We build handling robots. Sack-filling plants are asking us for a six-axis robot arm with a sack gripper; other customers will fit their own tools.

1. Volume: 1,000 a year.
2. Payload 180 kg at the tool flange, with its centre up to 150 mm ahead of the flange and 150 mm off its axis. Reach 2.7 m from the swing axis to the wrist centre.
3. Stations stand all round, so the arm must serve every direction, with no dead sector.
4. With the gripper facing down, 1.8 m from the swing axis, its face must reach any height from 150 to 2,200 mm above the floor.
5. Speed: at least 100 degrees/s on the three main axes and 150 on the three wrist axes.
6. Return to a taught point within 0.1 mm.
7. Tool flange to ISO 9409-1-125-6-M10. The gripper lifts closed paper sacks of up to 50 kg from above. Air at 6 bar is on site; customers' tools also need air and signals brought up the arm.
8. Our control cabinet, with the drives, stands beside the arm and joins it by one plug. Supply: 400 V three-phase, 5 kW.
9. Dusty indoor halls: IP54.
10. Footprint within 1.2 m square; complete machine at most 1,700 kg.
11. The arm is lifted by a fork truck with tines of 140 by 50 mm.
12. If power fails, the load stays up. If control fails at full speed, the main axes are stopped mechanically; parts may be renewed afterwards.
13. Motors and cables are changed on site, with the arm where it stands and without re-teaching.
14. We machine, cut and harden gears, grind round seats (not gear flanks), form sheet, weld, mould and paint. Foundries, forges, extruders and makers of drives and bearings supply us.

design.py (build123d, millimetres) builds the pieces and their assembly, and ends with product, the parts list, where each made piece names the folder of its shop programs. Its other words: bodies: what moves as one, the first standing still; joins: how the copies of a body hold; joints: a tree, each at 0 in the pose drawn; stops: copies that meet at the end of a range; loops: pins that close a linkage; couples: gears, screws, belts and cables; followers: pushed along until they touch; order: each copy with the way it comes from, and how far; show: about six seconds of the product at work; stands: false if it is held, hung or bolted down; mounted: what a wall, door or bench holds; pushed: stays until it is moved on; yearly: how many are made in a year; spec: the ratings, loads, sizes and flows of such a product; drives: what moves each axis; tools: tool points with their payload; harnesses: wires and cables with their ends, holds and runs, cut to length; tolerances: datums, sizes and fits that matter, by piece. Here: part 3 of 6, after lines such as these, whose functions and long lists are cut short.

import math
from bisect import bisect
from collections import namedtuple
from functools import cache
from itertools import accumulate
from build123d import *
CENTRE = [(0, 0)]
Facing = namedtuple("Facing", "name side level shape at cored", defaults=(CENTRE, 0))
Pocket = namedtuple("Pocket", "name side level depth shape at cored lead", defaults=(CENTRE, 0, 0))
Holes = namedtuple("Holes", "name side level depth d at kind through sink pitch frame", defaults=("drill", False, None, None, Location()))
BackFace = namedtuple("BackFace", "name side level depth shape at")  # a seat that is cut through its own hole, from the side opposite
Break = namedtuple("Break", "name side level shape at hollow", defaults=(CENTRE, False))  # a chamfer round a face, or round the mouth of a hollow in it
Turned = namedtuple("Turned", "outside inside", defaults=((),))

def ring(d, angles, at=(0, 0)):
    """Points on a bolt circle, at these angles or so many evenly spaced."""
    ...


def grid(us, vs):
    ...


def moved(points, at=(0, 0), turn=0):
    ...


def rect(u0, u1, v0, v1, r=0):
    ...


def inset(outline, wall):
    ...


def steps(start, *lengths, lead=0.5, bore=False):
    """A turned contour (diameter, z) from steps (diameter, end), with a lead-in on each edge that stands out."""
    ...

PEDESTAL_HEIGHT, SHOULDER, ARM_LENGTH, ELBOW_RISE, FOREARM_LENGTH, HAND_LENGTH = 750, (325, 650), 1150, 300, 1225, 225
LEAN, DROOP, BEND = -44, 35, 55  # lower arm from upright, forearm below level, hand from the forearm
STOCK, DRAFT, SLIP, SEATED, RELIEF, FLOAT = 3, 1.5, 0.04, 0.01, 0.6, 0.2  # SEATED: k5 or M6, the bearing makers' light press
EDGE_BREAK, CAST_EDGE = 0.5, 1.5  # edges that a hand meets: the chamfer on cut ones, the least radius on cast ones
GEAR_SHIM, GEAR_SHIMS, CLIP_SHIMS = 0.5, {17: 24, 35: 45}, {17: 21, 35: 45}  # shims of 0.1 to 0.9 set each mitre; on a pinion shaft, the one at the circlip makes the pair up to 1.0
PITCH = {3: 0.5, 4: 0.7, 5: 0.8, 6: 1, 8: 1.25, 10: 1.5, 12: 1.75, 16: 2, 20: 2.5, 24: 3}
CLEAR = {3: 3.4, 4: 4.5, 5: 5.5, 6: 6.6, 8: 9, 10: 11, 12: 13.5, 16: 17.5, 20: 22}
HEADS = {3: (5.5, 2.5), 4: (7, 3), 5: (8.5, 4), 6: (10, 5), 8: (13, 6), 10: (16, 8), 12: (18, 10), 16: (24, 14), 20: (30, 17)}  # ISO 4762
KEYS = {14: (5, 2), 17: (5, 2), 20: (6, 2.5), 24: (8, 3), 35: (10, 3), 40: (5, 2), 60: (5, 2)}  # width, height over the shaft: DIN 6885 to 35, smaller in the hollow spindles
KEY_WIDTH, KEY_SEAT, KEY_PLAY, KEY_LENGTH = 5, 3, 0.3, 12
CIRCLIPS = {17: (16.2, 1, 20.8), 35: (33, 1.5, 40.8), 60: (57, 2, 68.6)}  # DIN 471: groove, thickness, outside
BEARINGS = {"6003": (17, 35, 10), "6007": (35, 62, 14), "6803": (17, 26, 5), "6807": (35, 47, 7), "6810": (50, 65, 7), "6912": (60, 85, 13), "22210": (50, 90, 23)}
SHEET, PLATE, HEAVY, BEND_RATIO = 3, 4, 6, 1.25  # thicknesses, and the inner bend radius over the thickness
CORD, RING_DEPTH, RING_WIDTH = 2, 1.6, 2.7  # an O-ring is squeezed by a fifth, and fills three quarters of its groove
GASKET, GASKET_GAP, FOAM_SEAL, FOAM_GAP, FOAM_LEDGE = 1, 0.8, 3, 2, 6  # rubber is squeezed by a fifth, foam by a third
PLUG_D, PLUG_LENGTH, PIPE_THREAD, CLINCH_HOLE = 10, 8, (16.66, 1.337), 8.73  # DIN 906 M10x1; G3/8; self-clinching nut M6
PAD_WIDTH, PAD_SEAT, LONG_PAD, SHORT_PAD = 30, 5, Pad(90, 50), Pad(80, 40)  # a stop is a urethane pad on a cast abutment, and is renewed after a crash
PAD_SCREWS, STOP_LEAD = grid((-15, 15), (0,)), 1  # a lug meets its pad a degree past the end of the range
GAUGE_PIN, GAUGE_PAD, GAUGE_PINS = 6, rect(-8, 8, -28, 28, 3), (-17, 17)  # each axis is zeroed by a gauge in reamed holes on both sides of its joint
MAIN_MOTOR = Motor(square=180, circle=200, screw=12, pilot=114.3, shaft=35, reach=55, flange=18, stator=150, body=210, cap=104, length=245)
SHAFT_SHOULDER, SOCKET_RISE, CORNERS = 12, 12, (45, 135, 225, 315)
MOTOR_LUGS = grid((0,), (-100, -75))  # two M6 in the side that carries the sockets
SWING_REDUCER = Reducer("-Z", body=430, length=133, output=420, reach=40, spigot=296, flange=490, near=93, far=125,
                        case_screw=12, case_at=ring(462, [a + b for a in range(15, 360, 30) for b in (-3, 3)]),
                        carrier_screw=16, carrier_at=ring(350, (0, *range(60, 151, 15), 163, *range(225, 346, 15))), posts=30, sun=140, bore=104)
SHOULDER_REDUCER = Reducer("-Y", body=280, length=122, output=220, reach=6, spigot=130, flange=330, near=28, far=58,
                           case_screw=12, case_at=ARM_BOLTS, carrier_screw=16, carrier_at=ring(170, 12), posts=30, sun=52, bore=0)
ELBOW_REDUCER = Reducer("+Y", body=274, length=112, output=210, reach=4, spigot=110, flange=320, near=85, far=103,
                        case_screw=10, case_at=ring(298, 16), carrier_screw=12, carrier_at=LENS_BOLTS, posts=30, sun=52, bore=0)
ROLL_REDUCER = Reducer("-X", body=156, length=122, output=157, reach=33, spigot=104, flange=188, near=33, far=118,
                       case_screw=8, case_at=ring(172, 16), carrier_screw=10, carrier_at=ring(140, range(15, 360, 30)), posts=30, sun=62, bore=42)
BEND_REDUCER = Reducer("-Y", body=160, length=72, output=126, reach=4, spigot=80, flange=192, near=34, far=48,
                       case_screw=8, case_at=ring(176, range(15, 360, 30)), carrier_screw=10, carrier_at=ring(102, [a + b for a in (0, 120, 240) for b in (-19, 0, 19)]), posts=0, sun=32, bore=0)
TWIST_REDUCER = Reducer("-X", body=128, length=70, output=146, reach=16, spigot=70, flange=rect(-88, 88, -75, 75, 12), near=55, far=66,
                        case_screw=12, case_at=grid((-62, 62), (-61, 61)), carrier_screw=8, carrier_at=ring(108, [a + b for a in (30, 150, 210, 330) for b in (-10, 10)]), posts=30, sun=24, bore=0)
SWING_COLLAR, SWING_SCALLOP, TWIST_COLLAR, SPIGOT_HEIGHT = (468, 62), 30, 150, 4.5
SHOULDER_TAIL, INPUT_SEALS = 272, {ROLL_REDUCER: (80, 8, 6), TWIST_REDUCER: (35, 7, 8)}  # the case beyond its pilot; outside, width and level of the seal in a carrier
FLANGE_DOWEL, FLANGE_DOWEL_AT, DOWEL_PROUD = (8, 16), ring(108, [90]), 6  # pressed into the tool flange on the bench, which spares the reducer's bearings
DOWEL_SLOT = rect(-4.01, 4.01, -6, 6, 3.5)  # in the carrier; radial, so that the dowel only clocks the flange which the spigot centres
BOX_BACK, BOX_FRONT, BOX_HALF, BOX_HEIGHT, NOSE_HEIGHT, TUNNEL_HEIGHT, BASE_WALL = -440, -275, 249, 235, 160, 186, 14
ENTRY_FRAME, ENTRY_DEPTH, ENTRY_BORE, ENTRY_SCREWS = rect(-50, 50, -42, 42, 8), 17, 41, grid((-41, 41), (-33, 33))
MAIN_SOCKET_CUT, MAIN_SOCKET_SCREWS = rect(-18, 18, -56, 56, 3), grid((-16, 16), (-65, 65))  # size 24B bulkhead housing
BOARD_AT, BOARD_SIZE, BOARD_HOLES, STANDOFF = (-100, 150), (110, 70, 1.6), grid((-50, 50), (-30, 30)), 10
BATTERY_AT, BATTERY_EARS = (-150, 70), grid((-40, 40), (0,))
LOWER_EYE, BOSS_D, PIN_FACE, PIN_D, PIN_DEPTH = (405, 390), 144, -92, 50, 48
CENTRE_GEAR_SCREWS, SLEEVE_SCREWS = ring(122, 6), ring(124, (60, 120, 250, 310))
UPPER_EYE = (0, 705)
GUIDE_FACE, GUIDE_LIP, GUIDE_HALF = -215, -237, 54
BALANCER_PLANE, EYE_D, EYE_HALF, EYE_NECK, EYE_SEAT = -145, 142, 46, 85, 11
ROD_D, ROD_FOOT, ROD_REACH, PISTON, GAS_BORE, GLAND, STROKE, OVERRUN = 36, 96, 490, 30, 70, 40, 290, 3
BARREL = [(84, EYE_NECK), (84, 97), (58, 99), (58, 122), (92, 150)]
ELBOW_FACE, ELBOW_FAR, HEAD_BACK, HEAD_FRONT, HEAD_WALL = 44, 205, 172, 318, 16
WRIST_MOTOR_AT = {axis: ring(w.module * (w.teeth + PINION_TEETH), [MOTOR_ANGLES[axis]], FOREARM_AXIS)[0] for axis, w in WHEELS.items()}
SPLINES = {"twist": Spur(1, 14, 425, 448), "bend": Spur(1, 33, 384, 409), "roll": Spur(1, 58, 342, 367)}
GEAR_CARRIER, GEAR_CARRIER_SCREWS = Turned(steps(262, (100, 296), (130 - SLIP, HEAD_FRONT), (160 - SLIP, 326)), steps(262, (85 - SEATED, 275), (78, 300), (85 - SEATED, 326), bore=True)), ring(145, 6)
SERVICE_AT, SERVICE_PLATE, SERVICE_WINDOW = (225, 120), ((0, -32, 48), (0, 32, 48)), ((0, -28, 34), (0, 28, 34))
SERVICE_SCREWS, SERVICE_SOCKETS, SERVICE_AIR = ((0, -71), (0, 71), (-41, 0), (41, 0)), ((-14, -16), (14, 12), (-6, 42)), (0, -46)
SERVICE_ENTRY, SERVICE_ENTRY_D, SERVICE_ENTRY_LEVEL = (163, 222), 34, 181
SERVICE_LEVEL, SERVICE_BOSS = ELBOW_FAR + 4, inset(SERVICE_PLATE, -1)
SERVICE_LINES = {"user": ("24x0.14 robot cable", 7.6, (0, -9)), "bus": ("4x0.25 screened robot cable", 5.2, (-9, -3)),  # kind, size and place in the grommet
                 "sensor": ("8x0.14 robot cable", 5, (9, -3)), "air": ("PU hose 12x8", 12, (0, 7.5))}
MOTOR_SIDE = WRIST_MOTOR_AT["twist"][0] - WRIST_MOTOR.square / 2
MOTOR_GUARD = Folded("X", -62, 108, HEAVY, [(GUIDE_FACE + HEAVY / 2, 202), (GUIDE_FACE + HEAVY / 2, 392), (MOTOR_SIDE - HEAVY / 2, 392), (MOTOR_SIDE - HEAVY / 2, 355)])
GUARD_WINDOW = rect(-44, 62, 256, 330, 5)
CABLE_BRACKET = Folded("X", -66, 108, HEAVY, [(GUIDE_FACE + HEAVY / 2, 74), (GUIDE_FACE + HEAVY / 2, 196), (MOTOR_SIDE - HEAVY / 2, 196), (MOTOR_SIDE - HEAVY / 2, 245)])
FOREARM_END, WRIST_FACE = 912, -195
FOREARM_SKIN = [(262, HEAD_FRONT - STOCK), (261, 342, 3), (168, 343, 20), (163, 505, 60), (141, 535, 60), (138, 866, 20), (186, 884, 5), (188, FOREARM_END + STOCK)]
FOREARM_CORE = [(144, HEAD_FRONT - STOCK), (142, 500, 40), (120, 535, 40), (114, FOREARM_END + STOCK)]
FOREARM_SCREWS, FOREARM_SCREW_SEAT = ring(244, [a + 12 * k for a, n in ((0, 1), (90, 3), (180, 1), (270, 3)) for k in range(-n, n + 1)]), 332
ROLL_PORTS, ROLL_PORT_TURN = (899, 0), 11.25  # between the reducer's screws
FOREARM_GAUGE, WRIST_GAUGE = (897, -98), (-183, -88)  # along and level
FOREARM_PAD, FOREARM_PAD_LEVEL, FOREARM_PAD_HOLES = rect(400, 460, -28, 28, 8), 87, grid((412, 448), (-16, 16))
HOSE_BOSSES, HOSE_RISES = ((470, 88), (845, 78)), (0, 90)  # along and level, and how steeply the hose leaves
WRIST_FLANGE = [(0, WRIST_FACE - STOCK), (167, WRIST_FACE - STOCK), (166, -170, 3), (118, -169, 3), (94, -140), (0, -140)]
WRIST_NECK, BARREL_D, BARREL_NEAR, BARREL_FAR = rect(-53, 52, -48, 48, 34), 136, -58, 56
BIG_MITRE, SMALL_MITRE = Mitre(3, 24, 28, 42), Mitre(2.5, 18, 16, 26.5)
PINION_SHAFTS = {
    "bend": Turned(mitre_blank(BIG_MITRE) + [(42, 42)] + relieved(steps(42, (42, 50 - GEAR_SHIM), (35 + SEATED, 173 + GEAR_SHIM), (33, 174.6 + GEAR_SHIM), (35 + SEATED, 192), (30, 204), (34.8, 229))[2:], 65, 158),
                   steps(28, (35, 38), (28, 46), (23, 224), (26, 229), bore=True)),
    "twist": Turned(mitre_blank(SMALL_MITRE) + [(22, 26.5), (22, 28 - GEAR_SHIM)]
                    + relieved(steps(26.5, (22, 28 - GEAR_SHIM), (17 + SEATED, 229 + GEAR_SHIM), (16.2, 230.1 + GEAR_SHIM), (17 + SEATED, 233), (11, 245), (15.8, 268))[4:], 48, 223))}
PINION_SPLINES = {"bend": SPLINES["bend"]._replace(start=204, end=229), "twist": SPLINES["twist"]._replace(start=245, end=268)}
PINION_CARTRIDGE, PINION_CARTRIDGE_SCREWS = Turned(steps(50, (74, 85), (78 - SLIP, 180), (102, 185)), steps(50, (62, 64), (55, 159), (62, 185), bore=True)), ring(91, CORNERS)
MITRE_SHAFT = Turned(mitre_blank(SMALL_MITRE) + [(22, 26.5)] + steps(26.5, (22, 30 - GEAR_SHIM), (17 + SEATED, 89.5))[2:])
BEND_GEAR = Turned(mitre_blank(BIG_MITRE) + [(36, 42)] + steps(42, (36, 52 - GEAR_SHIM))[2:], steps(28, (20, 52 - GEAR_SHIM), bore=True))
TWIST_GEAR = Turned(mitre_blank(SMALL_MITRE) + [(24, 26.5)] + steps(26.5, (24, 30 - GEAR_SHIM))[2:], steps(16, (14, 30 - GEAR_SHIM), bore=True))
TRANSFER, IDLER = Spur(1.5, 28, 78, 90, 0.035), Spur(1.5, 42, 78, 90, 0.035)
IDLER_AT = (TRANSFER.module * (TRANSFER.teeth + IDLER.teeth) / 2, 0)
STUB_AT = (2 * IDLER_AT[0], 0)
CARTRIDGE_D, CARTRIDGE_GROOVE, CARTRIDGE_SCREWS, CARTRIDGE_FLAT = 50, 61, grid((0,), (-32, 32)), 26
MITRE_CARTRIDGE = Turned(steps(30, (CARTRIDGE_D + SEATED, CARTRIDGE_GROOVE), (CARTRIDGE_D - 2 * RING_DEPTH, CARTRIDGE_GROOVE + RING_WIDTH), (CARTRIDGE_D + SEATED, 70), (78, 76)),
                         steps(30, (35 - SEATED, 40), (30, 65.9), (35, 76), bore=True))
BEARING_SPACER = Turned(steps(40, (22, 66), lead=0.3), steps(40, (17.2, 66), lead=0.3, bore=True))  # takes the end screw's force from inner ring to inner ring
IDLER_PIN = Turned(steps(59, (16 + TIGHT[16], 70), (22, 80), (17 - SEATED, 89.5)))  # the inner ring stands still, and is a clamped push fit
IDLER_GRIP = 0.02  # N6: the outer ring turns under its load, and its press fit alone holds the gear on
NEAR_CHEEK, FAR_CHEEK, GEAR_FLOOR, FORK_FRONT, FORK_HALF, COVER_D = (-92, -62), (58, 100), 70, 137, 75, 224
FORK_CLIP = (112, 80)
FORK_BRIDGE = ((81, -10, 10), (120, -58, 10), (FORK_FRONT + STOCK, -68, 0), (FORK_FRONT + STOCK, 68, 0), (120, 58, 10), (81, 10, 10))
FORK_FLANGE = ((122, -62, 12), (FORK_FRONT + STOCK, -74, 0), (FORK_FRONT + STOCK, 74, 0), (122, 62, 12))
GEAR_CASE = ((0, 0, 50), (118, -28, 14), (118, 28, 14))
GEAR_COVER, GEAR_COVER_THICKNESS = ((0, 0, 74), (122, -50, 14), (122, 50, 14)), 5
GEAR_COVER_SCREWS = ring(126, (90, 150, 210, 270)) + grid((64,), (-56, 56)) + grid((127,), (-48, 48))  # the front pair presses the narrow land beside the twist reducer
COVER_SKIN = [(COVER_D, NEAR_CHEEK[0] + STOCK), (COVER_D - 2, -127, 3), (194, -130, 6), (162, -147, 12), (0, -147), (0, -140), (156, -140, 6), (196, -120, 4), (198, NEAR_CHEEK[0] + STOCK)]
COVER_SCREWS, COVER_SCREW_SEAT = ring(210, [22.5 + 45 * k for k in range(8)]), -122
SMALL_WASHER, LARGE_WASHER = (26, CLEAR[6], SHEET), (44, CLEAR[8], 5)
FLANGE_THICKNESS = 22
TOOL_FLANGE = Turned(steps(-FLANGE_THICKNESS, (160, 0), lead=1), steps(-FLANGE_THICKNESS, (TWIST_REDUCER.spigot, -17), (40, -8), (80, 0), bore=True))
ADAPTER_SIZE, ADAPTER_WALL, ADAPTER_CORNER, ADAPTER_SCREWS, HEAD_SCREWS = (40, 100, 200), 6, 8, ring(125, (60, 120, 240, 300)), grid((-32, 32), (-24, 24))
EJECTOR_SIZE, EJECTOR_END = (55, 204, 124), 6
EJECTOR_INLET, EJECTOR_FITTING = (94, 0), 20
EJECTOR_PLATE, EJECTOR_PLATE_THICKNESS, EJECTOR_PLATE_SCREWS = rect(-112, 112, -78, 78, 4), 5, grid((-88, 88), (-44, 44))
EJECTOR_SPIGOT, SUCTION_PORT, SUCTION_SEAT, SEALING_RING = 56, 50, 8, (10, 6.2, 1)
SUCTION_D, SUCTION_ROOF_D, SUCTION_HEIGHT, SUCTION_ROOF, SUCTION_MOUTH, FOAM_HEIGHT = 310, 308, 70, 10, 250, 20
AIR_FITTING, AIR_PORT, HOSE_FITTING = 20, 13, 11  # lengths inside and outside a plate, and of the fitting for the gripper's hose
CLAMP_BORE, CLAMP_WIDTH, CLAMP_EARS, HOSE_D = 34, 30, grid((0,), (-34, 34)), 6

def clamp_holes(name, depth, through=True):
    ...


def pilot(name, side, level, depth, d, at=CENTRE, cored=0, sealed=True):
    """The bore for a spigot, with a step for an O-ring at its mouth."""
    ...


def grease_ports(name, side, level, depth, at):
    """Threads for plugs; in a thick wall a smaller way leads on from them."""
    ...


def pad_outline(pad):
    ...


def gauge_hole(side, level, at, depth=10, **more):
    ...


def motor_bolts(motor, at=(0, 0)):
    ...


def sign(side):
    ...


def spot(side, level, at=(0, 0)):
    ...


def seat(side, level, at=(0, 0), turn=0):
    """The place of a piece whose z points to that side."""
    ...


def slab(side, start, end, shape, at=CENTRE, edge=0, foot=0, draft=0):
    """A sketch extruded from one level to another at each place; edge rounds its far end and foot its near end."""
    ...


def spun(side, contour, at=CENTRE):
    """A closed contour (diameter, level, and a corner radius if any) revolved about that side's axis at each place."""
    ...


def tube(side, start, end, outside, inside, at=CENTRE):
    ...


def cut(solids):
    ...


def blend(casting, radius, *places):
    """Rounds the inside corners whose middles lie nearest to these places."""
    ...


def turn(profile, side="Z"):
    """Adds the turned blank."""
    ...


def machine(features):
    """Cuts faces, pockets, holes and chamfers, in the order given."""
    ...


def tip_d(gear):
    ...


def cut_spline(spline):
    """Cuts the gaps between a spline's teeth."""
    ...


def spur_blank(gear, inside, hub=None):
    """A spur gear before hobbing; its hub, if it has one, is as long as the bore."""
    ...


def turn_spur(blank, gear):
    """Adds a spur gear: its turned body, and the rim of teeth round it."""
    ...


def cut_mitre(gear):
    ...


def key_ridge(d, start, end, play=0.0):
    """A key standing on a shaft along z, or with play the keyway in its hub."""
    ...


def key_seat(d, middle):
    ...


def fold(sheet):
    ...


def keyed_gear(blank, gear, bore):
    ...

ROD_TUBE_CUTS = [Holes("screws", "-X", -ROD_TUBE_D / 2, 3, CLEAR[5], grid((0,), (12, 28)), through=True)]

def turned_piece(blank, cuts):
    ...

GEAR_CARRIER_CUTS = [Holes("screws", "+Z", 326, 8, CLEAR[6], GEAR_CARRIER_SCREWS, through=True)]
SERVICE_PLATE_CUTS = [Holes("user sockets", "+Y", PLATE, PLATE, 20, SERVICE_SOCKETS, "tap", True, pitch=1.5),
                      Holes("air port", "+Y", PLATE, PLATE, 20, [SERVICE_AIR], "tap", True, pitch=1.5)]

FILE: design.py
def make_gear_carrier():
    return turned_piece(GEAR_CARRIER, GEAR_CARRIER_CUTS)


def make_service_plate():
    with BuildPart() as plate:
        add(slab("Y", 0, PLATE, SERVICE_PLATE))
        cut(slab("Y", 0, PLATE, CLEAR[5], SERVICE_SCREWS))
        machine(SERVICE_PLATE_CUTS)
    return plate.part


def make_service_gasket():
    with BuildPart() as gasket:
        add(slab("Y", 0, GASKET, SERVICE_PLATE))
        cut(slab("Y", 0, GASKET, SERVICE_WINDOW) + slab("Y", 0, GASKET, CLEAR[5], SERVICE_SCREWS))
    return gasket.part


def motor_lugs(axis):
    """Where the two side threads of a near wrist motor lie, as (x, z) of the elbow."""
    return [(HEAD_BACK + along, WRIST_MOTOR_AT[axis][1]) for _, along in MOTOR_LUGS]


def make_motor_guard():
    with BuildPart() as guard:
        fold(MOTOR_GUARD)
        cut(slab("Y", GUIDE_FACE, GUIDE_FACE + HEAVY, GUARD_WINDOW))
        cut(slab("Z", 340, 400, rect(-80, 58, MOTOR_SIDE - 20, MOTOR_SIDE + 10, 3)))  # clears the plugs
        cut(slab("Y", MOTOR_SIDE - HEAVY, MOTOR_SIDE, CLEAR[6], motor_lugs("twist")))
    return guard.part


CABLE_BRACKET_CUTS = [clamp_holes("bracket", HEAVY)]


def make_cable_bracket():
    with BuildPart() as bracket:
        fold(CABLE_BRACKET)
        cut(slab("Y", GUIDE_FACE, GUIDE_FACE + HEAVY, ((40, 50, 8), (130, 50, 8), (130, 164, 8), (40, 158, 14))))
        cut(slab("Z", 180, 260, rect(-80, 58, MOTOR_SIDE - 20, MOTOR_SIDE + 10, 3)))  # clears the plugs
        cut(slab("Y", MOTOR_SIDE - HEAVY, MOTOR_SIDE, CLEAR[6], motor_lugs("bend")))
        machine(CABLE_BRACKET_CUTS)
    return bracket.part


# ================================================================ Forearm
FOREARM_CUTS = [
    Facing("root face", "-X", HEAD_FRONT, 264, cored=144),
    *pilot("root pilot", "-X", HEAD_FRONT, 16, 160, cored=142, sealed=False),
    Holes("root screws", "-X", HEAD_FRONT, FOREARM_SCREW_SEAT + 1.5 - HEAD_FRONT, 12, FOREARM_SCREWS, through=True),
    BackFace("washer seats", "-X", FOREARM_SCREW_SEAT, 3, 19, FOREARM_SCREWS),
    Facing("reducer face", "+X", FOREARM_END, 190, cored=114),
    *pilot("reducer pilot", "+X", FOREARM_END, 5, ROLL_REDUCER.body, cored=114),
    Pocket("seal seat", "+X", FOREARM_END - 5, 13, 120, cored=114, lead=1),
    Holes("reducer screws", "+X", FOREARM_END, 19, 8, ROLL_REDUCER.case_at, "tap"),
    Holes("grease ways", "+X", FOREARM_END - 5, 13, 6, ring(134, (ROLL_PORT_TURN + 90, ROLL_PORT_TURN - 90))),
    *(port._replace(frame=Rot(ROLL_PORT_TURN + turn, 0, 0)) for turn in (0, 180) for port in grease_ports("grease ports", "+Z", ROLL_REDUCER.flange / 2, 27.5, [ROLL_PORTS])),
    gauge_hole("-Y", FOREARM_GAUGE[1], grid(FOREARM_GAUGE[:1], GAUGE_PINS)),
    Holes("accessories", "+Z", FOREARM_PAD_LEVEL, 11, 6, FOREARM_PAD_HOLES, "tap"),
    *(Holes("hose clip", "+Y", level, 12, 6, [(along, 0)], "tap") for along, level in HOSE_BOSSES)]


@cache
def forearm_casting():
    with BuildPart() as forearm:
        add(spun("X", FOREARM_SKIN + FOREARM_CORE[::-1]))
        for along, level in HOSE_BOSSES:
            add(slab("Y", level - 12, level, 26, [(along, 0)], draft=8))
        add(slab("Y", FOREARM_GAUGE[1] + 14, FOREARM_GAUGE[1], GAUGE_PAD, [(FOREARM_GAUGE[0], 0)]))
        add(slab("Z", FOREARM_PAD_LEVEL - 13, FOREARM_PAD_LEVEL, FOREARM_PAD, edge=2))
        cut(slab("X", FOREARM_SCREW_SEAT + 1.5, 350, 23, FOREARM_SCREWS))  # notches for the screw heads
    return forearm.part


def make_forearm():
    with BuildPart() as forearm:
        add(forearm_casting())
        machine(FOREARM_CUTS)
    return forearm.part


# ================================================================ Wrist
WRIST_SCREW_SEAT = -171
WRIST_CUTS = [
    Facing("roll face", "-X", WRIST_FACE, 169, cored=70),
    *pilot("roll pilot", "-X", WRIST_FACE, 15, ROLL_REDUCER.spigot, cored=70),
    Pocket("cartridge bore", "-X", WRIST_FACE + 15, 97, 78, cored=70, lead=1),
    Holes("cartridge screws", "-X", WRIST_FACE + 15, 10, 5, PINION_CARTRIDGE_SCREWS, "tap"),
    Holes("roll screws", "-X", WRIST_FACE, WRIST_SCREW_SEAT + 2 - WRIST_FACE, CLEAR[10], ROLL_REDUCER.carrier_at, through=True),
    BackFace("screw seats", "-X", WRIST_SCREW_SEAT, 3, 17, ROLL_REDUCER.carrier_at),
    Facing("bend face", "-Y", BARREL_NEAR, BARREL_D + 2, cored=72),
    Pocket("bend pilot", "-Y", BARREL_NEAR, 14, BEND_REDUCER.spigot, cored=72, lead=1),
    Holes("bend screws", "-Y", BARREL_NEAR, 20, 10, BEND_REDUCER.carrier_at, "tap"),
    Pocket("support bearing seat", "+Y", BARREL_FAR, 14, 65 - SEATED, cored=58, lead=0.5),
    *grease_ports("grease ports", "+Z", BARREL_D / 2, 28, CENTRE),
    gauge_hole("-Y", WRIST_GAUGE[1], grid(WRIST_GAUGE[:1], GAUGE_PINS), 8), gauge_hole("+Z", BARREL_D / 2, [(0, 36)])]


@cache
def wrist_room():
    with BuildPart() as room:
        add(spun("Y", [(0, -70), (72, -70), (72, -45), (84, -45), (84, 39, 6), (58, 39), (58, 70), (0, 70)]))
        add(spun("X", [(0, -210), (70, -210), (70, -84), (82, -84), (82, -50), (87, -44), (87, -20), (0, -20)]))
    return room.part


@cache
def wrist_casting():
    with BuildPart() as wrist:
        add(spun("X", WRIST_FLANGE))
        add(slab("X", -175, 0, WRIST_NECK))
        add(slab("Y", BARREL_NEAR - STOCK, BARREL_FAR, BARREL_D, edge=6))
        add(slab("Y", WRIST_GAUGE[1] + 14, WRIST_GAUGE[1], GAUGE_PAD, [(WRIST_GAUGE[0], 0)]))
        cut(wrist_room())
    return wrist.part


def make_wrist_body():
    with BuildPart() as wrist:
        add(wrist_casting())
        machine(WRIST_CUTS)
    return wrist.part


def cheek(radius):
    """A side of the fork: round about the bend axis, and running out to the front face."""
    front, waist = FORK_FRONT + STOCK, 30
    reach = math.sqrt((radius + waist + 1) ** 2 - (FORK_HALF + waist) ** 2) + 12
    return ((0, 0, radius), (reach, -FORK_HALF - waist, -waist), (front, -FORK_HALF, 0), (front, FORK_HALF, 0), (reach, FORK_HALF + waist, -waist))


CARTRIDGES = [(0, 0), STUB_AT]
FORK_CUTS = [
    Facing("cover face", "-Y", NEAR_CHEEK[0], rect(-114, 142, -114, 114)),
    *pilot("bend reducer bore", "-Y", NEAR_CHEEK[0], 31, BEND_REDUCER.body, cored=140),
    Holes("bend reducer screws", "-Y", NEAR_CHEEK[0], 20, 8, BEND_REDUCER.case_at, "tap"),
    Holes("cover screws", "-Y", NEAR_CHEEK[0], 13, 5, COVER_SCREWS, "tap"),
    Holes("accessories", "-Y", NEAR_CHEEK[0], 12, 6, grid((122,), (-25, 25)), "tap"),
    Facing("gear cover face", "+Y", FAR_CHEEK[1], rect(-87, 142, -87, 87)),
    Pocket("gear case", "+Y", FAR_CHEEK[1], FAR_CHEEK[1] - GEAR_FLOOR, GEAR_CASE),
    Pocket("cross cartridge bore", "+Y", GEAR_FLOOR, 13, CARTRIDGE_D + SLIP, lead=0.5),
    Pocket("stub cartridge bore", "+Y", GEAR_FLOOR, 58, CARTRIDGE_D + SLIP, [STUB_AT], lead=0.5),
    Holes("idler pin", "+Y", GEAR_FLOOR, 12, 16, [IDLER_AT], "ream", True),
    Holes("cross cartridge screws", "+Y", GEAR_FLOOR, GEAR_FLOOR - FAR_CHEEK[0], 6, CARTRIDGE_SCREWS, "tap", True),
    Holes("stub cartridge screws", "+Y", GEAR_FLOOR, 15, 6, moved(CARTRIDGE_SCREWS, STUB_AT), "tap"),
    Holes("gear cover screws", "+Y", FAR_CHEEK[1], 11, 5, GEAR_COVER_SCREWS, "tap"),
    Facing("twist face", "+X", FORK_FRONT, rect(-96, 104, -77, 77)),
    *pilot("twist pilot", "+X", FORK_FRONT, 4.5, TWIST_REDUCER.body, cored=54),
    Holes("twist screws", "+X", FORK_FRONT, 25, 12, TWIST_REDUCER.case_at, "tap"),
    Break("cover face", "-Y", NEAR_CHEEK[0], cheek(COVER_D / 2)), Break("twist face", "+X", FORK_FRONT, rect(NEAR_CHEEK[0], FAR_CHEEK[1], -FORK_HALF, FORK_HALF)),
    *grease_ports("grease ports", "-Z", -FORK_HALF, 36, [(80, 82)]),  # the gear case's
    *(port for side in ("+Z", "-Z") for port in grease_ports("grease ports", side, sign(side) * (FORK_HALF - 1), 50, [(124, 0)])),  # the twist reducer's
    gauge_hole("+Z", 85, [(0, 74)]),
    Holes("hose clip", "-Z", -FORK_HALF, 10, 6, [FORK_CLIP], "tap")]


@cache
def fork_casting():
    with BuildPart() as fork:
        add(slab("Y", NEAR_CHEEK[0] - STOCK, NEAR_CHEEK[1], cheek(COVER_D / 2)))
        add(slab("Y", FAR_CHEEK[0], FAR_CHEEK[1] + STOCK, cheek(85)))
        fillet([e for e in fork.faces().sort_by(Axis.Y)[-1].edges() if e.center().X < FORK_FRONT], 10)
        fillet([e for f in fork.faces().filter_by(Axis.Y).sort_by(Axis.Y)[1:3] for e in f.edges() if e.center().X < FORK_FRONT], CAST_EDGE)
        add(slab("Y", NEAR_CHEEK[1] - 5, FAR_CHEEK[0] + 5, FORK_BRIDGE))
        blend(fork, 5, *((FORK_BRIDGE[0][0], level, 0) for level in (NEAR_CHEEK[1], FAR_CHEEK[0])))
        add(slab("Y", NEAR_CHEEK[1] - 5, FAR_CHEEK[0] + 5, FORK_FLANGE))
        cut(slab("Y", NEAR_CHEEK[0] - 5, NEAR_CHEEK[1], 140))
        cut(slab("Y", FAR_CHEEK[1] + 5, GEAR_FLOOR + STOCK, inset(GEAR_CASE, STOCK), edge=3))
        cut(slab("X", 150, 100, 54, edge=4))
    return fork.part


def make_wrist_fork():
    with BuildPart() as fork:
        add(fork_casting())
        machine(FORK_CUTS)
    return fork.part


COVER_CUTS = [Facing("rim", "+Y", NEAR_CHEEK[0], COVER_D + 2, cored=196),
              Holes("screws", "-Y", -132, 132 + NEAR_CHEEK[0], CLEAR[5], COVER_SCREWS, through=True, sink=(9.5, 132 + COVER_SCREW_SEAT)),
              *grease_ports("grease ports", "-X", -COVER_D / 2, 15, [(-108, 0)])]  # the bend reducer's outlet


@cache
def cover_casting():
    with BuildPart() as cover:
        add(spun("Y", COVER_SKIN))
    return cover.part


def make_wrist_cover():
    with BuildPart() as cover:
        add(cover_casting())
        machine(COVER_CUTS)
    return cover.part


def make_gear_cover():
    with BuildPart() as cover:
        add(slab("Y", 0, GEAR_COVER_THICKNESS, GEAR_COVER))
        cut(slab("Y", 0, GEAR_COVER_THICKNESS, CLEAR[5], GEAR_COVER_SCREWS))
    return cover.part


def make_wrist_cover_gasket():
    with BuildPart() as gasket:
        add(tube("Y", 0, GASKET, COVER_D - 1, BEND_REDUCER.flange + 2))
        cut(slab("Y", 0, GASKET, CLEAR[5], COVER_SCREWS))
    return gasket.part


def make_gear_cover_gasket():
    with BuildPart() as gasket:
        add(slab("Y", 0, GASKET, GEAR_COVER))
        cut(slab("Y", 0, GASKET, GEAR_CASE) + slab("Y", 0, GASKET, CLEAR[5], GEAR_COVER_SCREWS))
    return gasket.part


def pinion_shaft(axis, gear):
    with BuildPart() as shaft:
        turn(PINION_SHAFTS[axis])
        cut_mitre(gear)
        cut_spline(PINION_SPLINES[axis])
    return shaft.part


def make_bend_pinion_shaft():
    return pinion_shaft("bend", BIG_MITRE)


def make_twist_pinion_shaft():
    return pinion_shaft("twist", SMALL_MITRE)


TRANSFER_KEY = 82.5
END_THREAD = [Holes("end screw", "+Z", 89.5, 13, 6, CENTRE, "tap")]
MITRE_SHAFT_CUTS = [key_seat(17, TRANSFER_KEY), *END_THREAD]
PINION_CARTRIDGE_CUTS = [Holes("screws", "+Z", 185, 5, CLEAR[5], PINION_CARTRIDGE_SCREWS, through=True)]
MITRE_CARTRIDGE_CUTS = [Pocket("flats", "+Z", 76, 6.5, rect(-10, 10, -42, 42, 8), grid((-CARTRIDGE_FLAT - 10, CARTRIDGE_FLAT + 10), (0,))),
                        Holes("screws", "+Z", 76, 6, CLEAR[6], CARTRIDGE_SCREWS, through=True)]
TRANSFER_BLANK = spur_blank(TRANSFER, steps(76, (17 + SEATED, TRANSFER.end), bore=True), hub=24)
IDLER_BLANK = spur_blank(IDLER, steps(IDLER.start, (30, 80), (35 - IDLER_GRIP, IDLER.end), bore=True))


@cache
def make_mitre_shaft():
    with BuildPart() as shaft:
        turn(MITRE_SHAFT)
        cut_mitre(SMALL_MITRE)
        machine(MITRE_SHAFT_CUTS)
    return shaft.part


def make_bend_mitre_gear():
    return keyed_gear(BEND_GEAR, BIG_MITRE, 20)


def make_twist_mitre_gear():
    return keyed_gear(TWIST_GEAR, SMALL_MITRE, 14)


def stub_shim(reducer):
    """The shim between a reducer's input shaft and its mitre gear, notched to pass the key."""
    d = INPUT_STUBS[reducer][0]
    width, height = KEYS[d]
    with BuildPart() as shim:
        add(tube("Z", 0, GEAR_SHIM, reducer.sun - 1, d + 2 * FLOAT))
        cut(slab("Z", 0, GEAR_SHIM, rect(0, d / 2 + height + KEY_PLAY, -width / 2 - FLOAT, width / 2 + FLOAT)))
    return shim.part


def make_bend_gear_shim():
    return stub_shim(BEND_REDUCER)


def make_twist_gear_shim():
    return stub_shim(TWIST_REDUCER)


@cache
def make_transfer_gear():
    return keyed_gear(TRANSFER_BLANK, TRANSFER, 17)


def make_idler_gear():
    with BuildPart() as gear:
        turn_spur(IDLER_BLANK, IDLER)
    return gear.part


def make_idler_pin():
    return turned_piece(IDLER_PIN, END_THREAD)


@cache
def make_bearing_spacer():
    return turned_piece(BEARING_SPACER, [])


def make_pinion_cartridge():
    return turned_piece(PINION_CARTRIDGE, PINION_CARTRIDGE_CUTS)


@cache
def make_mitre_cartridge():
    return turned_piece(MITRE_CARTRIDGE, MITRE_CARTRIDGE_CUTS)


@cache
def make_washer(outside, inside, thickness):
    with BuildPart() as washer:
        add(tube("Z", 0, thickness, outside, inside))
    return washer.part


def make_gear_retainer():
    return make_washer(*SMALL_WASHER)


def make_pinion_retainer():
    return make_washer(*LARGE_WASHER)


# ================================================================ Tool flange and gripper
FLANGE_CUTS = [Holes("tool threads", "+Z", 0, 16.5, 10, ring(125, 6), "tap"),
               Holes("tool dowels", "+Z", 0, 8, 10, ring(125, (90, 270)), "ream"),
               Holes("screws", "+Z", 0, FLANGE_THICKNESS, CLEAR[8], TWIST_REDUCER.carrier_at, through=True, sink=(14, 9)),
               Holes("carrier dowel", "-Z", -FLANGE_THICKNESS, FLANGE_DOWEL[1] - DOWEL_PROUD + 1, FLANGE_DOWEL[0], FLANGE_DOWEL_AT, "ream"),
               gauge_hole("-X", -80, [(0, -FLANGE_THICKNESS / 2)], 6)]
ADAPTER_CUTS = [Holes("flange screws", "-Z", 0, ADAPTER_WALL, CLEAR[10], ADAPTER_SCREWS, through=True),
                Holes("driver access", "+Z", ADAPTER_SIZE[0], ADAPTER_WALL, 18, ADAPTER_SCREWS, through=True),
                Holes("head screws", "+Z", ADAPTER_SIZE[0], ADAPTER_WALL, 6, HEAD_SCREWS, "tap", True)]

SUCTION_CUTS = [Facing("lip", "+Z", SUCTION_HEIGHT, SUCTION_D + 2, cored=SUCTION_MOUTH),
                Facing("roof", "-Z", 0, SUCTION_D + 2, cored=SUCTION_PORT),
                Break("lip", "+Z", SUCTION_HEIGHT, SUCTION_D), Break("mouth", "+Z", SUCTION_HEIGHT, SUCTION_MOUTH, hollow=True), Break("roof", "-Z", 0, SUCTION_ROOF_D),
                *pilot("port", "-Z", 0, 5, EJECTOR_SPIGOT, cored=SUCTION_PORT),
                Holes("screws", "-Z", 0, SUCTION_ROOF, CLEAR[6], HEAD_SCREWS, through=True),
                Holes("sealing rings", "+Z", SUCTION_ROOF, SUCTION_ROOF - SUCTION_SEAT, 12, HEAD_SCREWS, "spot face")]


def make_tool_flange():
    return turned_piece(TOOL_FLANGE, FLANGE_CUTS)


def make_gripper_adapter():
    height, width, length = ADAPTER_SIZE
    outside = rect(-width / 2, width / 2, 0, height, ADAPTER_CORNER)
    with BuildPart() as adapter:
        add(slab("Y", -length / 2, length / 2, outside))
        cut(slab("Y", -length / 2, length / 2, inset(outside, ADAPTER_WALL)))
        machine(ADAPTER_CUTS)
    return adapter.part


def make_ejector_plate():
    with BuildPart() as plate:
        add(slab("Z", -EJECTOR_PLATE_THICKNESS, 0, EJECTOR_PLATE))
        for d, at in ((CLEAR[6], HEAD_SCREWS), (CLEAR[5], EJECTOR_PLATE_SCREWS), (18, [EJECTOR_INLET])):
            cut(slab("Z", -EJECTOR_PLATE_THICKNESS, 0, d, at))
    return plate.part


@cache
def suction_casting():
    inside, lip = SUCTION_D - 24, SUCTION_HEIGHT - 5
    with BuildPart() as head:
        add(spun("Z", [(SUCTION_PORT, -STOCK), (SUCTION_ROOF_D, -STOCK), (SUCTION_D, SUCTION_HEIGHT + STOCK), (SUCTION_MOUTH, SUCTION_HEIGHT + STOCK), (SUCTION_MOUTH, lip),
                       (inside + 6, lip, 2), (inside, SUCTION_ROOF, 5), (SUCTION_PORT, SUCTION_ROOF)]))
    return head.part


def make_suction_head():
    with BuildPart() as head:
        add(suction_casting())
        machine(SUCTION_CUTS)
    return head.part


def make_foam_ring():
    return make_washer(SUCTION_D - 4, SUCTION_MOUTH, FOAM_HEIGHT)


# ================================================================ Bought: servo motors, with the shaft along z and the sockets on +x
def socket_places(motor):
    """The mouths of the power and the encoder socket."""
    return (motor.square / 2 + SOCKET_RISE, 0, 30 - motor.body), (motor.cap / 2 + SOCKET_RISE, 0, -(motor.body + motor.length) / 2)


@cache
def make_motor_housing(motor):
    half, notch, power = motor.square / 2, motor_bolts(motor)[0][0] - motor.screw - 1, socket_places(motor)[0]
    with BuildPart() as housing:
        add(slab("Z", 0, -motor.body, rect(-half, half, -half, half, 12), edge=3))
        cut([Rot(0, 0, a) * slab("Z", -motor.flange, -motor.body, rect(notch, motor.square, notch, motor.square, 10))[0] for a in (0, 90, 180, 270)])
        for level in (motor.flange + 8, motor.stator):  # the seams of the end shields
            cut(slab("Z", -level, -level - 1.5, 2 * motor.square)[0].cut(*slab("Z", 0, -motor.body, rect(1 - half, half - 1, 1 - half, half - 1))))
        add(spun("Z", [(0, 0), (motor.pilot - SLIP, 0), (motor.pilot - SLIP, 4.5), (motor.pilot - 1, 5), (0, 5)]))
        add(slab("X", half - 2, half + 4, rect(-18, 18, -18, 18, 3), [power[1:]]))
        add(slab("X", half, power[0], 26, [power[1:]]))
        cut(spun("Z", [(0, 5), (motor.shaft + 5.1, 5), (motor.shaft + 5.1, -motor.flange), (motor.square - 26, -motor.flange), (motor.square - 26, 12 - motor.body),
                       (motor.shaft + 0.1, 12 - motor.body), (motor.shaft + 0.1, -motor.body), (0, -motor.body)]))
        cut(slab("Z", 0, -motor.flange, CLEAR[motor.screw], motor_bolts(motor)))
        cut(slab("X", half, half - 11, 6, MOTOR_LUGS))
    return housing.part


@cache
def make_motor_stator(motor):
    with BuildPart() as stator:
        add(tube("Z", -motor.flange - 4, -motor.stator, motor.square - 26, 0.55 * motor.square + 1))
    return stator.part


@cache
def make_motor_rotor(motor):
    journal, magnets = motor.shaft + 5, 0.55 * motor.square
    with BuildPart() as rotor:
        turn(Turned(steps(-motor.body - 14, (12, -motor.body), (motor.shaft, 12.1 - motor.body), (journal, 6 - motor.stator), (magnets, -motor.flange - 10), (journal + 8, -motor.flange - 0.1),
                          (journal, SHAFT_SHOULDER), (motor.shaft, motor.reach))))
        add(key_ridge(motor.shaft, SHAFT_SHOULDER + 3, motor.reach - 2))
        cut(slab("Z", motor.reach, motor.reach - 22, 8))
    return rotor.part


@cache
def make_motor_brake(motor):
    with BuildPart() as brake:
        turn(Turned(steps(12 - motor.body, (motor.square - 34, -motor.stator - 20), (motor.square - 56, -motor.stator - 14), (motor.square - 34, -motor.stator - 8)),
                    [(motor.shaft + 5.2, 12 - motor.body), (motor.shaft + 5.2, -motor.stator - 8)]))
    return brake.part


@cache
def make_motor_encoder(motor):
    mouth = socket_places(motor)[1]
    with BuildPart() as encoder:
        add(slab("Z", -motor.body, -motor.length, motor.cap, edge=6, draft=4))
        add(slab("X", motor.cap / 2 - 10, mouth[0], 18, [mouth[1:]]))
        cut(slab("Z", -motor.body, -motor.body - 16, 12.2))
    return encoder.part


# ================================================================ Bought: cycloidal reducers, measured inward from the output face
def depths(reducer, *shares):
    """Levels at these shares of the case's length."""
    return [sign(reducer.side) * round(reducer.reach + share * (reducer.length - reducer.reach)) for share in shares]


def races(reducer):
    """Bore and outside of the main bearings."""
    return round(0.79 * reducer.body), round(0.92 * reducer.body)


def cranks(reducer):
    """The circle of the three crankshafts, and their places on it."""
    circle = (reducer.sun + 0.8 * reducer.body) / 2
    return circle, ring(circle, [reducer.posts + 60 + 120 * k for k in range(3)])


def posts(reducer, play=0):
    """Outlines of the three posts that join the carrier's plates through the discs."""
    post = [(*p, 0.05 * reducer.body + play) for p in ring(0.635 * reducer.body, (-19, 0, 19))]
    return [moved(post, turn=reducer.posts + 120 * k) for k in range(3)]


def carrier_holes(reducer):
    through = reducer is BEND_REDUCER
    depth = abs(depths(reducer, 0.76)[0]) if through else 2 * reducer.carrier_screw
    return Holes("carrier", "+-"[sign(reducer.side) > 0] + reducer.side[1], 0, depth, CLEAR[reducer.carrier_screw] if through else reducer.carrier_screw, reducer.carrier_at, "drill" if through else "tap")


def case_holes(reducer):
    tapped = reducer is SHOULDER_REDUCER
    return Holes("case", reducer.side, sign(reducer.side) * reducer.far, reducer.far - reducer.near, reducer.case_screw if tapped else CLEAR[reducer.case_screw], reducer.case_at, "tap" if tapped else "drill")


@cache
def make_reducer_case(reducer):
    side, inward, seat_d, pins = reducer.side, sign(reducer.side), races(reducer)[1], round(0.87 * reducer.body)
    start, first, second, end = depths(reducer, 0, 0.24, 0.6, 1)
    with BuildPart() as case:
        add(slab(side, start, end, reducer.body - SLIP))
        add(slab(side, inward * reducer.near, inward * reducer.far, reducer.flange))
        if reducer is SWING_REDUCER:
            add(slab(side, -SWING_COLLAR[1], -reducer.near, SWING_COLLAR[0], foot=3))
            cut(slab(side, start, -reducer.near, SWING_SCALLOP, reducer.case_at))
        if reducer is SHOULDER_REDUCER:
            cut(tube(side, -reducer.far - 12, end, reducer.flange, SHOULDER_TAIL))
        if reducer is ROLL_REDUCER:
            for seam in (62, 104):
                cut(tube(side, -seam, -seam - 1.5, reducer.flange + 2, reducer.flange - 2))
        if reducer is TWIST_REDUCER:
            add(slab(side, start, -reducer.near, TWIST_COLLAR))
            machine([gauge_hole("-Y", -TWIST_COLLAR / 2, grid((-42,), (-7, 7)), 8)])
        cut(spun(side, [(0, start), (seat_d, start), (seat_d, first), (pins, first), (pins, second), (seat_d, second), (seat_d, end), (0, end)]))
        machine([case_holes(reducer)])
    return case.part


@cache
def make_reducer_bearing(reducer):
    """One of the two angular main bearings, along z."""
    (bore, outside), width = races(reducer), round(0.14 * (reducer.length - reducer.reach))
    third = (outside - bore) / 3
    with BuildPart() as bearing:
        add(tube("Z", 0, width, outside, bore + 0.1))
        for level, floor in ((0, 2), (width, width - 2)):
            cut(tube("Z", level, floor, outside - third, bore + third))
    return bearing.part


@cache
def make_reducer_carrier(reducer):
    side, inward, journal = reducer.side, sign(reducer.side), races(reducer)[0]
    start, first, inner, outer, second, end = depths(reducer, 0, 0.24, 0.28, 0.56, 0.6, 0.76)
    rib, gap = round(0.83 * reducer.body), inward * 0.1
    with BuildPart() as carrier:
        add(spun(side, [(0, -inward * SPIGOT_HEIGHT), (reducer.spigot - SLIP, -inward * SPIGOT_HEIGHT), (reducer.spigot - SLIP, 0), (reducer.output, 0), (reducer.output, start - inward),
                        (journal, start - inward), (journal, first + gap), (rib, first + gap), (rib, inner), (0, inner)]))
        add(spun(side, [(0, outer), (rib, outer), (rib, second - gap), (journal, second - gap), (journal, end), (0, end)]))
        for post in posts(reducer):
            add(slab(side, inner, outer, post))
        cut(slab(side, -inward * SPIGOT_HEIGHT, end, reducer.sun + 0.1))
        cut(slab(side, first, end, round(0.1 * reducer.body), cranks(reducer)[1]))
        if reducer in INPUT_SEALS:
            outside, width, level = INPUT_SEALS[reducer]
            cut(slab(side, -inward * SPIGOT_HEIGHT, inward * (level + width), outside))
        if reducer is TWIST_REDUCER:
            cut(slab(side, 0, inward * (DOWEL_PROUD + 1), DOWEL_SLOT, FLANGE_DOWEL_AT))
        machine([carrier_holes(reducer)])
    return carrier.part


@cache
def make_reducer_gear_set(reducer):
    """Two lobed discs, half a lobe apart, on three crankshafts with their planets."""
    side, (circle, places), lobes = reducer.side, cranks(reducer), 20
    first, *discs, under, top = depths(reducer, 0.24, 0.3, 0.41, 0.43, 0.54, 0.8, 0.94)
    with BuildPart() as gears:
        for k in (0, 1):
            add(slab(side, discs[2 * k], discs[2 * k + 1], 0.85 * reducer.body))
            cut(slab(side, discs[2 * k], discs[2 * k + 1], 0.08 * reducer.body, moved(ring(0.89 * reducer.body, lobes), turn=(k + 0.25) * 180 / lobes)))
        cut(slab(side, first, under, reducer.sun + 8))
        for window in posts(reducer, 1.5):
            cut(slab(side, first, under, window))
        add(slab(side, first, top, round(0.1 * reducer.body), places))
        add(slab(side, under, top, circle - reducer.sun - 0.4, places))
    return gears.part


def make_reducer_end_cover(reducer):
    """Where the case is the output, a cover in it steadies the input shaft's far end."""
    start, end = depths(reducer, 0.96, 1)
    with BuildPart() as cover:
        add(tube(reducer.side, start, end, races(reducer)[1], reducer.sun + 0.1))
        cut(slab(reducer.side, start, end, 1.65 * reducer.carrier_screw, reducer.carrier_at))
    return cover.part


INPUT_ENDS = {SWING_REDUCER: (-8, 130), SHOULDER_REDUCER: (-26, 122), ELBOW_REDUCER: (4, 122), ROLL_REDUCER: (4, 137), BEND_REDUCER: (-6, 72), TWIST_REDUCER: (6, 68)}
INPUT_STUBS = {BEND_REDUCER: (20, -6, -29.5), TWIST_REDUCER: (14, 68, 81.5)}  # keyed ends for the mitre gears
INPUT_SOCKETS = {SHOULDER_REDUCER: (-26, 18), ELBOW_REDUCER: (122, 78)}  # keyed bores for the motor shafts


def input_holes(reducer):
    if reducer in INPUT_STUBS:
        _, root, end = INPUT_STUBS[reducer]
        return [Holes("end screw", "+Z" if end > root else "-Z", end, 13, 6, CENTRE, "tap")]
    return [Holes("centre gear", "-Z", INPUT_ENDS[reducer][0], 18, 8, CENTRE_GEAR_SCREWS, "tap")] if reducer is SWING_REDUCER else []


@cache
def make_reducer_input(reducer):
    """The input gear shaft, with z pointing inward."""
    inner, outer = (abs(level) for level in depths(reducer, 0.28, 0.56))
    start, end = INPUT_ENDS[reducer]
    with BuildPart() as shaft:
        turn(Turned(steps(start, (reducer.sun, inner + 0.1), (reducer.sun + 6, outer - 0.1), (reducer.sun, end))))
        if reducer in INPUT_STUBS:
            d, root, tip = INPUT_STUBS[reducer]
            add(slab("Z", root, tip, d) + key_ridge(d, root, tip))
        if reducer in INPUT_SOCKETS:
            cut(slab("Z", *INPUT_SOCKETS[reducer], MAIN_MOTOR.shaft) + key_ridge(MAIN_MOTOR.shaft, *INPUT_SOCKETS[reducer], play=KEY_PLAY))
        if reducer is ROLL_REDUCER:
            spline = SPLINES["roll"]._replace(start=end + 5, end=end + 30)
            turn(Turned(steps(end - 1, (55, spline.start), (tip_d(spline) - 0.2, spline.end))))
            cut_spline(spline)
        if reducer.bore:
            cut(slab("Z", start, end + 40, reducer.bore))
        machine(input_holes(reducer))
    return shaft.part


# ================================================================ Bought: gas spring, each half measured from its own eye
LONGEST = round(math.dist(LOWER_EYE, SHOULDER) + UPPER_EYE[1]) + OVERRUN
SHORTEST = LONGEST - STROKE  # the arm meets its buffer first
GAS_STUD = [(0, EYE_NECK - 25), (24, EYE_NECK - 25), (24, EYE_NECK)]
ROD_THREADS = Holes("rod tube", "-X", -ROD_FOOT / 2, 11, 5, moved(ROD_TUBE_CUTS[0].at, (0, EYE_NECK)), "tap")


def make_gas_spring_rod():
    with BuildPart() as rod:
        add(spun("Z", [*GAS_STUD, *steps(EYE_NECK, (ROD_FOOT, EYE_NECK + 40), (ROD_D, ROD_REACH - PISTON), (GAS_BORE - 0.1, ROD_REACH)), (0, ROD_REACH)]))
        machine([ROD_THREADS])
    return rod.part


def make_gas_spring_cylinder():
    closed, opened = SHORTEST - ROD_REACH, LONGEST - ROD_REACH + PISTON
    with BuildPart() as cylinder:
        add(spun("Z", [*GAS_STUD, *BARREL, (BARREL[-1][0], opened + GLAND), (ROD_D + 0.1, opened + GLAND), (ROD_D + 0.1, opened), (GAS_BORE, opened), (GAS_BORE, closed),
                       (GAS_BORE - 8, closed), (GAS_BORE - 8, 165), (0, 165)]))
        add(slab("Z", 96, 104, 9, ring(72, 10)))  # the heads of its end cap's screws
        add(slab("X", 20, 40, 14, [(0, 113)]))  # filling valve: the spring is pinned while empty, and then charged
    return cylinder.part


# ================================================================ Bought: small parts
def hexagon(start, end, across):
    return slab("Z", start, end, [(*p, 0) for p in ring(across / math.cos(math.pi / 6), 6)])


@cache
def make_cap_screw(size, length):
    head, key = HEADS[size]
    with BuildPart() as screw:
        add(spun("Z", [(0, -length), (size, -length), (size, 0), (head, 0), (head, 0.9 * size), (head - 0.2 * size, size), (0, size)]))
        cut(hexagon(0.45 * size, size, key))
    return screw.part


@cache
def make_button_screw(size, length):
    head, height = 1.75 * size, 0.55 * size
    with BuildPart() as screw:
        add(spun("Z", [(0, -length), (size, -length), (size, 0), (head, 0), (head, height, 0.8 * height), (0, height)]))
        cut(hexagon(0.4 * height, height, 0.625 * size))
    return screw.part


@cache
def make_hexagon_bolt(size, length):
    with BuildPart() as bolt:
        add(slab("Z", -length, 0, size) + hexagon(0, 0.625 * size, 1.5 * size))
    return bolt.part


@cache
def make_dowel(d, length):
    with BuildPart() as dowel:
        turn(Turned(steps(0, (d, length), lead=d / 16)))
    return dowel.part


def ball_row(name):
    """Pitch radius and size of a bearing's balls, and half its width."""
    bore, outside, width = BEARINGS[name]
    return (bore + outside) / 4, 0.14 * (outside - bore), width / 2


@cache
def make_inner_ring(name):
    (bore, _, width), (pitch, ball, middle) = BEARINGS[name], ball_row(name)
    with BuildPart() as inner:
        turn(Turned([(2 * pitch - 1.3 * ball, z) for z in (0, width)], steps(0, (bore, width), lead=0.3, bore=True)))
        with Locations((0, 0, middle)):
            Torus(pitch, ball + 0.03, mode=Mode.SUBTRACT)
    return inner.part


@cache
def make_outer_ring(name):
    (_, outside, width), (pitch, ball, middle) = BEARINGS[name], ball_row(name)
    with BuildPart() as outer:
        turn(Turned(steps(0, (outside, width), lead=0.3), [(2 * pitch + 1.3 * ball, z) for z in (0, width)]))
        with Locations((0, 0, middle)):
            Torus(pitch, ball)
        if name == "22210":  # its groove and holes lead grease to the rollers
            cut(tube("Z", middle - 2.5, middle + 2.5, outside + 2, outside - 2))
            cut([Rot(0, 0, a) * slab("X", pitch + ball, outside, 3, [(0, middle)])[0] for a in (60, 180, 300)])
    return outer.part


@cache
def make_lip_seal(shaft, outside, width):
    band, lip, rim = (outside - shaft) / 4, shaft - width / 4, outside + 0.08  # the free lip is smaller than the shaft, the rim larger than its bore
    with BuildPart() as seal:
        add(spun("Z", [(shaft + band, 0), (rim, 0), (rim, width), (outside - band, width), (outside - band, 0.3 * width), (shaft + 1.6 * band, 0.3 * width),
                       (shaft + 1.6 * band, 0.9 * width), (lip, 0.9 * width), (lip, 0.6 * width)]))
    return seal.part


def make_reducer_seal(reducer):
    return make_lip_seal(*races(reducer), round(0.07 * (reducer.length - reducer.reach)))


def make_input_seal(reducer):
    return make_lip_seal(reducer.sun, *INPUT_SEALS[reducer][:2])


@cache
def make_circlip(shaft):
    groove, thickness, outside = CIRCLIPS[shaft]
    with BuildPart() as clip:
        add(tube("Z", 0, thickness, outside, groove))
        cut(slab("Z", 0, thickness, rect(0, outside, -1.5, 1.5)))
    return clip.part


@cache
def make_key(length):
    with BuildPart() as key:
        with BuildSketch():
            SlotOverall(length, KEY_WIDTH)
        extrude(amount=KEY_WIDTH)
    return key.part


@cache
def make_grease_plug():
    with BuildPart() as plug:
        turn(Turned(steps(-PLUG_LENGTH, (PLUG_D, 0))))
        cut(hexagon(-4, 0, 5))
    return plug.part


@cache
def make_stop_pad(pad):
    with BuildPart() as block:
        add(slab("Z", 0, pad.thickness, pad_outline(pad)))
        machine([Holes("screws", "+Z", pad.thickness, pad.thickness, CLEAR[6], PAD_SCREWS, sink=(11, pad.thickness - PAD_SEAT))])
    return block.part


@cache
def make_o_ring(bore):
    with BuildPart() as seal:
        Torus((bore + CORD) / 2, CORD / 2)
    return seal.part


def make_sealing_ring():
    return make_washer(*SEALING_RING)


@cache
def make_clinch_nut():
    with BuildPart() as nut:
        add(tube("Z", -0.9, 0, CLINCH_HOLE, 6) + tube("Z", 0, 4, 11, 6))
    return nut.part


def make_cable_grommet():
    with BuildPart() as grommet:
        turn(Turned(steps(-18, (SERVICE_ENTRY_D + 1, 0), (SERVICE_ENTRY_D + 8, 3))))
        for _, d, at in SERVICE_LINES.values():
            cut(slab("Z", -18, 3, d, [at]))
    return grommet.part


def make_cable_entry():
    with BuildPart() as entry:
        add(slab("Z", 0, ENTRY_DEPTH, ENTRY_FRAME))
        cut(slab("Z", 0, ENTRY_DEPTH, ENTRY_BORE) + slab("Z", 0, ENTRY_DEPTH, CLEAR[5], ENTRY_SCREWS))
    return entry.part


@cache
def make_harness_clamp(bore):
    half, middle = CLAMP_WIDTH / 2, [(0, SHEET + bore / 2)]
    with BuildPart() as clamp:
        add(slab("Z", 0, SHEET, rect(-half, half, -42, 42, 4)))
        add(slab("X", -half, half, bore + 5, middle))
        cut(slab("X", -half, half, bore, middle))
        cut(slab("Z", 0, SHEET, CLEAR[6], CLAMP_EARS))
    return clamp.part


HOSE_EYE = (14, 2 + HOSE_D / 2)


@cache
def make_hose_clip():
    with BuildPart() as clip:
        add(slab("Z", 0, SHEET, rect(-6, 6, -7, HOSE_EYE[0])))
        add(slab("X", -6, 6, HOSE_D + 3.6, [HOSE_EYE]))
        cut(slab("X", -6, 6, HOSE_D, [HOSE_EYE]) + slab("Z", 0, SHEET, CLEAR[6]))
    return clip.part


def make_main_socket():
    with BuildPart() as socket:
        add(slab("Z", 0, 4, rect(-22, 22, -70, 70, 4)))
        add(slab("Z", 4, 30, inset(MAIN_SOCKET_CUT, -3)))
        add(slab("Z", -12, 0, inset(MAIN_SOCKET_CUT, 0.5)))
        cut(slab("Z", 14, 30, MAIN_SOCKET_CUT))
        cut(slab("Z", 0, 4, CLEAR[4], MAIN_SOCKET_SCREWS))
    return socket.part


@cache
def make_user_socket():
    with BuildPart() as socket:
        turn(Turned(steps(-10, (20, 0), (28, 4), (23, 8), (27, 22))))
    return socket.part


@cache
def make_air_fitting():
    with BuildPart() as fitting:
        turn(Turned(steps(-AIR_FITTING, (18, -8), (20, 0))))
        add(hexagon(0, AIR_PORT, 24))
        cut(slab("Z", -AIR_FITTING, AIR_PORT, 8) + slab("Z", AIR_PORT - 11, AIR_PORT, PIPE_THREAD[0]))
    return fitting.part


def make_hose_fitting():
    with BuildPart() as fitting:
        turn(Turned(steps(-8, (PIPE_THREAD[0], 1), (12, HOSE_FITTING))))
        add(hexagon(0, 5, 19))
        cut(slab("Z", -8, HOSE_FITTING, 4))
    return fitting.part


@cache
def make_board_standoff():
    with BuildPart() as standoff:
        add(hexagon(0, STANDOFF, 5.5) + slab("Z", -PLATE, 0, 3))
        cut(slab("Z", STANDOFF - 6, STANDOFF, 3))
    return standoff.part


def make_battery_pack():
    with BuildPart() as pack:
        add(slab("Z", 0, 2, rect(-45, 45, -10, 10, 4)))
        add(slab("Z", 0, 18, rect(-32, 32, -26, 26, 5), edge=4))
        cut(slab("Z", 0, 2, CLEAR[3], BATTERY_EARS))
    return pack.part


EJECTOR_SCREWS = grid((-55, 55), (7, 18, 29))
EJECTOR_THREADS = [Holes("end plate", side, sign(side) * EJECTOR_SIZE[1] / 2, 10, 4, EJECTOR_SCREWS, "tap") for side in ("+X", "-X")] + [Holes("mounting", "-Z", 0, 10, 5, EJECTOR_PLATE_SCREWS, "tap")]


def make_ejector_body():
    height, length, width = EJECTOR_SIZE
    with BuildPart() as body:
        add(slab("X", -length / 2, length / 2, rect(-width / 2, width / 2, 0, height, 3)))
        add(slab("Z", -EJECTOR_FITTING, 0, 15, [EJECTOR_INLET]) + slab("Z", height, height + SPIGOT_HEIGHT, EJECTOR_SPIGOT - FLOAT))
        cut(slab("X", -length / 2, length / 2, 30, [(0, height / 2)]) + slab("Y", 0, -width / 2, 24, [(-70, height / 2)]))  # nozzle chamber and exhaust
        machine(EJECTOR_THREADS)
        cut(slab("Z", height / 2, height + SPIGOT_HEIGHT, SUCTION_PORT) + slab("Z", -EJECTOR_FITTING, height / 2, 4, [EJECTOR_INLET]))
        cut(slab("Z", 0, height, CLEAR[6], HEAD_SCREWS))
    return body.part


@cache
def make_ejector_end():
    height, length, width = EJECTOR_SIZE
    with BuildPart() as end:
        add(slab("X", length / 2, length / 2 + EJECTOR_END, rect(-width / 2, width / 2, 0, height, 3)))
        machine([Holes("screws", "+X", length / 2 + EJECTOR_END, EJECTOR_END, CLEAR[4], EJECTOR_SCREWS, sink=(8, 3))])
    return end.part


# ================================================================ Where the links stand
FLOOR_FRAME = Location()
BASE = TURRET = Pos(0, 0, PEDESTAL_HEIGHT)
ARM = TURRET * Pos(spot("Y", 0, SHOULDER)) * Rot(0, LEAN, 0)
ELBOW = ARM * Pos(0, 0, ARM_LENGTH) * Rot(0, DROOP - LEAN, 0)
FOREARM = ELBOW * Pos(0, 0, ELBOW_RISE)
WRIST = FOREARM * Pos(FOREARM_LENGTH, 0, 0)
HAND = WRIST * Rot(0, BEND, 0)
TOOL = HAND * seat("+X", HAND_LENGTH)
EYE_TO_EYE = Vector(moved([UPPER_EYE], SHOULDER, -LEAN)[0]) - Vector(LOWER_EYE)
STRUT_FOOT = TURRET * Pos(spot("Y", BALANCER_PLANE, LOWER_EYE)) * Rot(0, math.degrees(math.atan2(EYE_TO_EYE.X, EYE_TO_EYE.Y)), 0)
STRUT_HEAD = STRUT_FOOT * Pos(0, 0, EYE_TO_EYE.length) * Rot(0, 180, 0)
REAR = BASE * Pos(BOX_BACK, 0, 0)
SERVICE = ELBOW * Pos(spot("Y", SERVICE_LEVEL + GASKET_GAP, SERVICE_AT))


def meshed(gear, turn, toward, mate):
    """The turn of a mate that lies in that direction, so that its teeth fall into the gear's gaps."""
    return toward + 180 + (180 + (toward - turn) * gear.teeth) / mate.teeth


BEND_TURN, CROSS_TURN = 180 / BIG_MITRE.teeth, BEND + 180 / SMALL_MITRE.teeth
IDLER_TURN = meshed(TRANSFER, CROSS_TURN, 0, IDLER)
STUB_TURN = meshed(IDLER, IDLER_TURN, 0, TRANSFER)
TWIST_TURN = STUB_TURN + 180 / SMALL_MITRE.teeth

# ================================================================ Parts list: each piece, and the body and place of each copy
IRON, ALUMINIUM, MILD, GEAR_STEEL, SHAFT_STEEL = "ductile iron", "aluminium A356", "mild steel S235", "case-hardening steel 16MnCr5", "alloy steel 42CrMo4"
CARBON_STEEL, BAR_ALUMINIUM, SHEET_ALUMINIUM, RUBBER = "steel C45", "aluminium 6061-T6", "aluminium 5052-H32", "rubber NBR"
TUBE_STEEL, ACETAL = "structural steel S355", "acetal (POM)"
BLUE, WHITE, BLACK, OCHRE, BRIGHT = "#1c56b0 paint", "#d4d5d0 paint", "#1c1c1e paint", "#a08444 paint", "bright steel"
PIECES, PLACES, BODY, JOINS = {}, {}, {}, []


def every(*names):
    """The names of all copies of these pieces; a copy's own name is passed on."""
    return [copy for name in names for copy in ([f"{name}-{k + 1}" for k in range(len(PLACES[name]))] if name in PLACES else [name])]


def place_of(copy):
    name, _, number = copy.rpartition("-")
    return PLACES[name][int(number) - 1]


def listed(name, entry, body, places):
    PIECES.setdefault(name, entry)
    known = len(PLACES.setdefault(name, []))
    PLACES[name] += places
    BODY.update({copy: body for copy in every(name)[known:]})
    return every(name)[known:]


def made(name, material, finish, body, *places):
    return listed(name, {"folder": name.lower().replace(" ", "_"), "material": material, "finish": finish}, body, places)


def bought(name, what, material, finish, grams, body, *places, **more):
    return listed(name, {"bought": what, "material": material, "finish": finish, "grams": grams, **more}, body, places)


def tapped(*features):
    return [{"male": False, "d": f.d, "pitch": PITCH[f.d], "from": spot(f.side, f.level, p), "to": spot(f.side, f.level - sign(f.side) * f.depth, p)}
            for f in features if f.kind == "tap" for p in f.at]
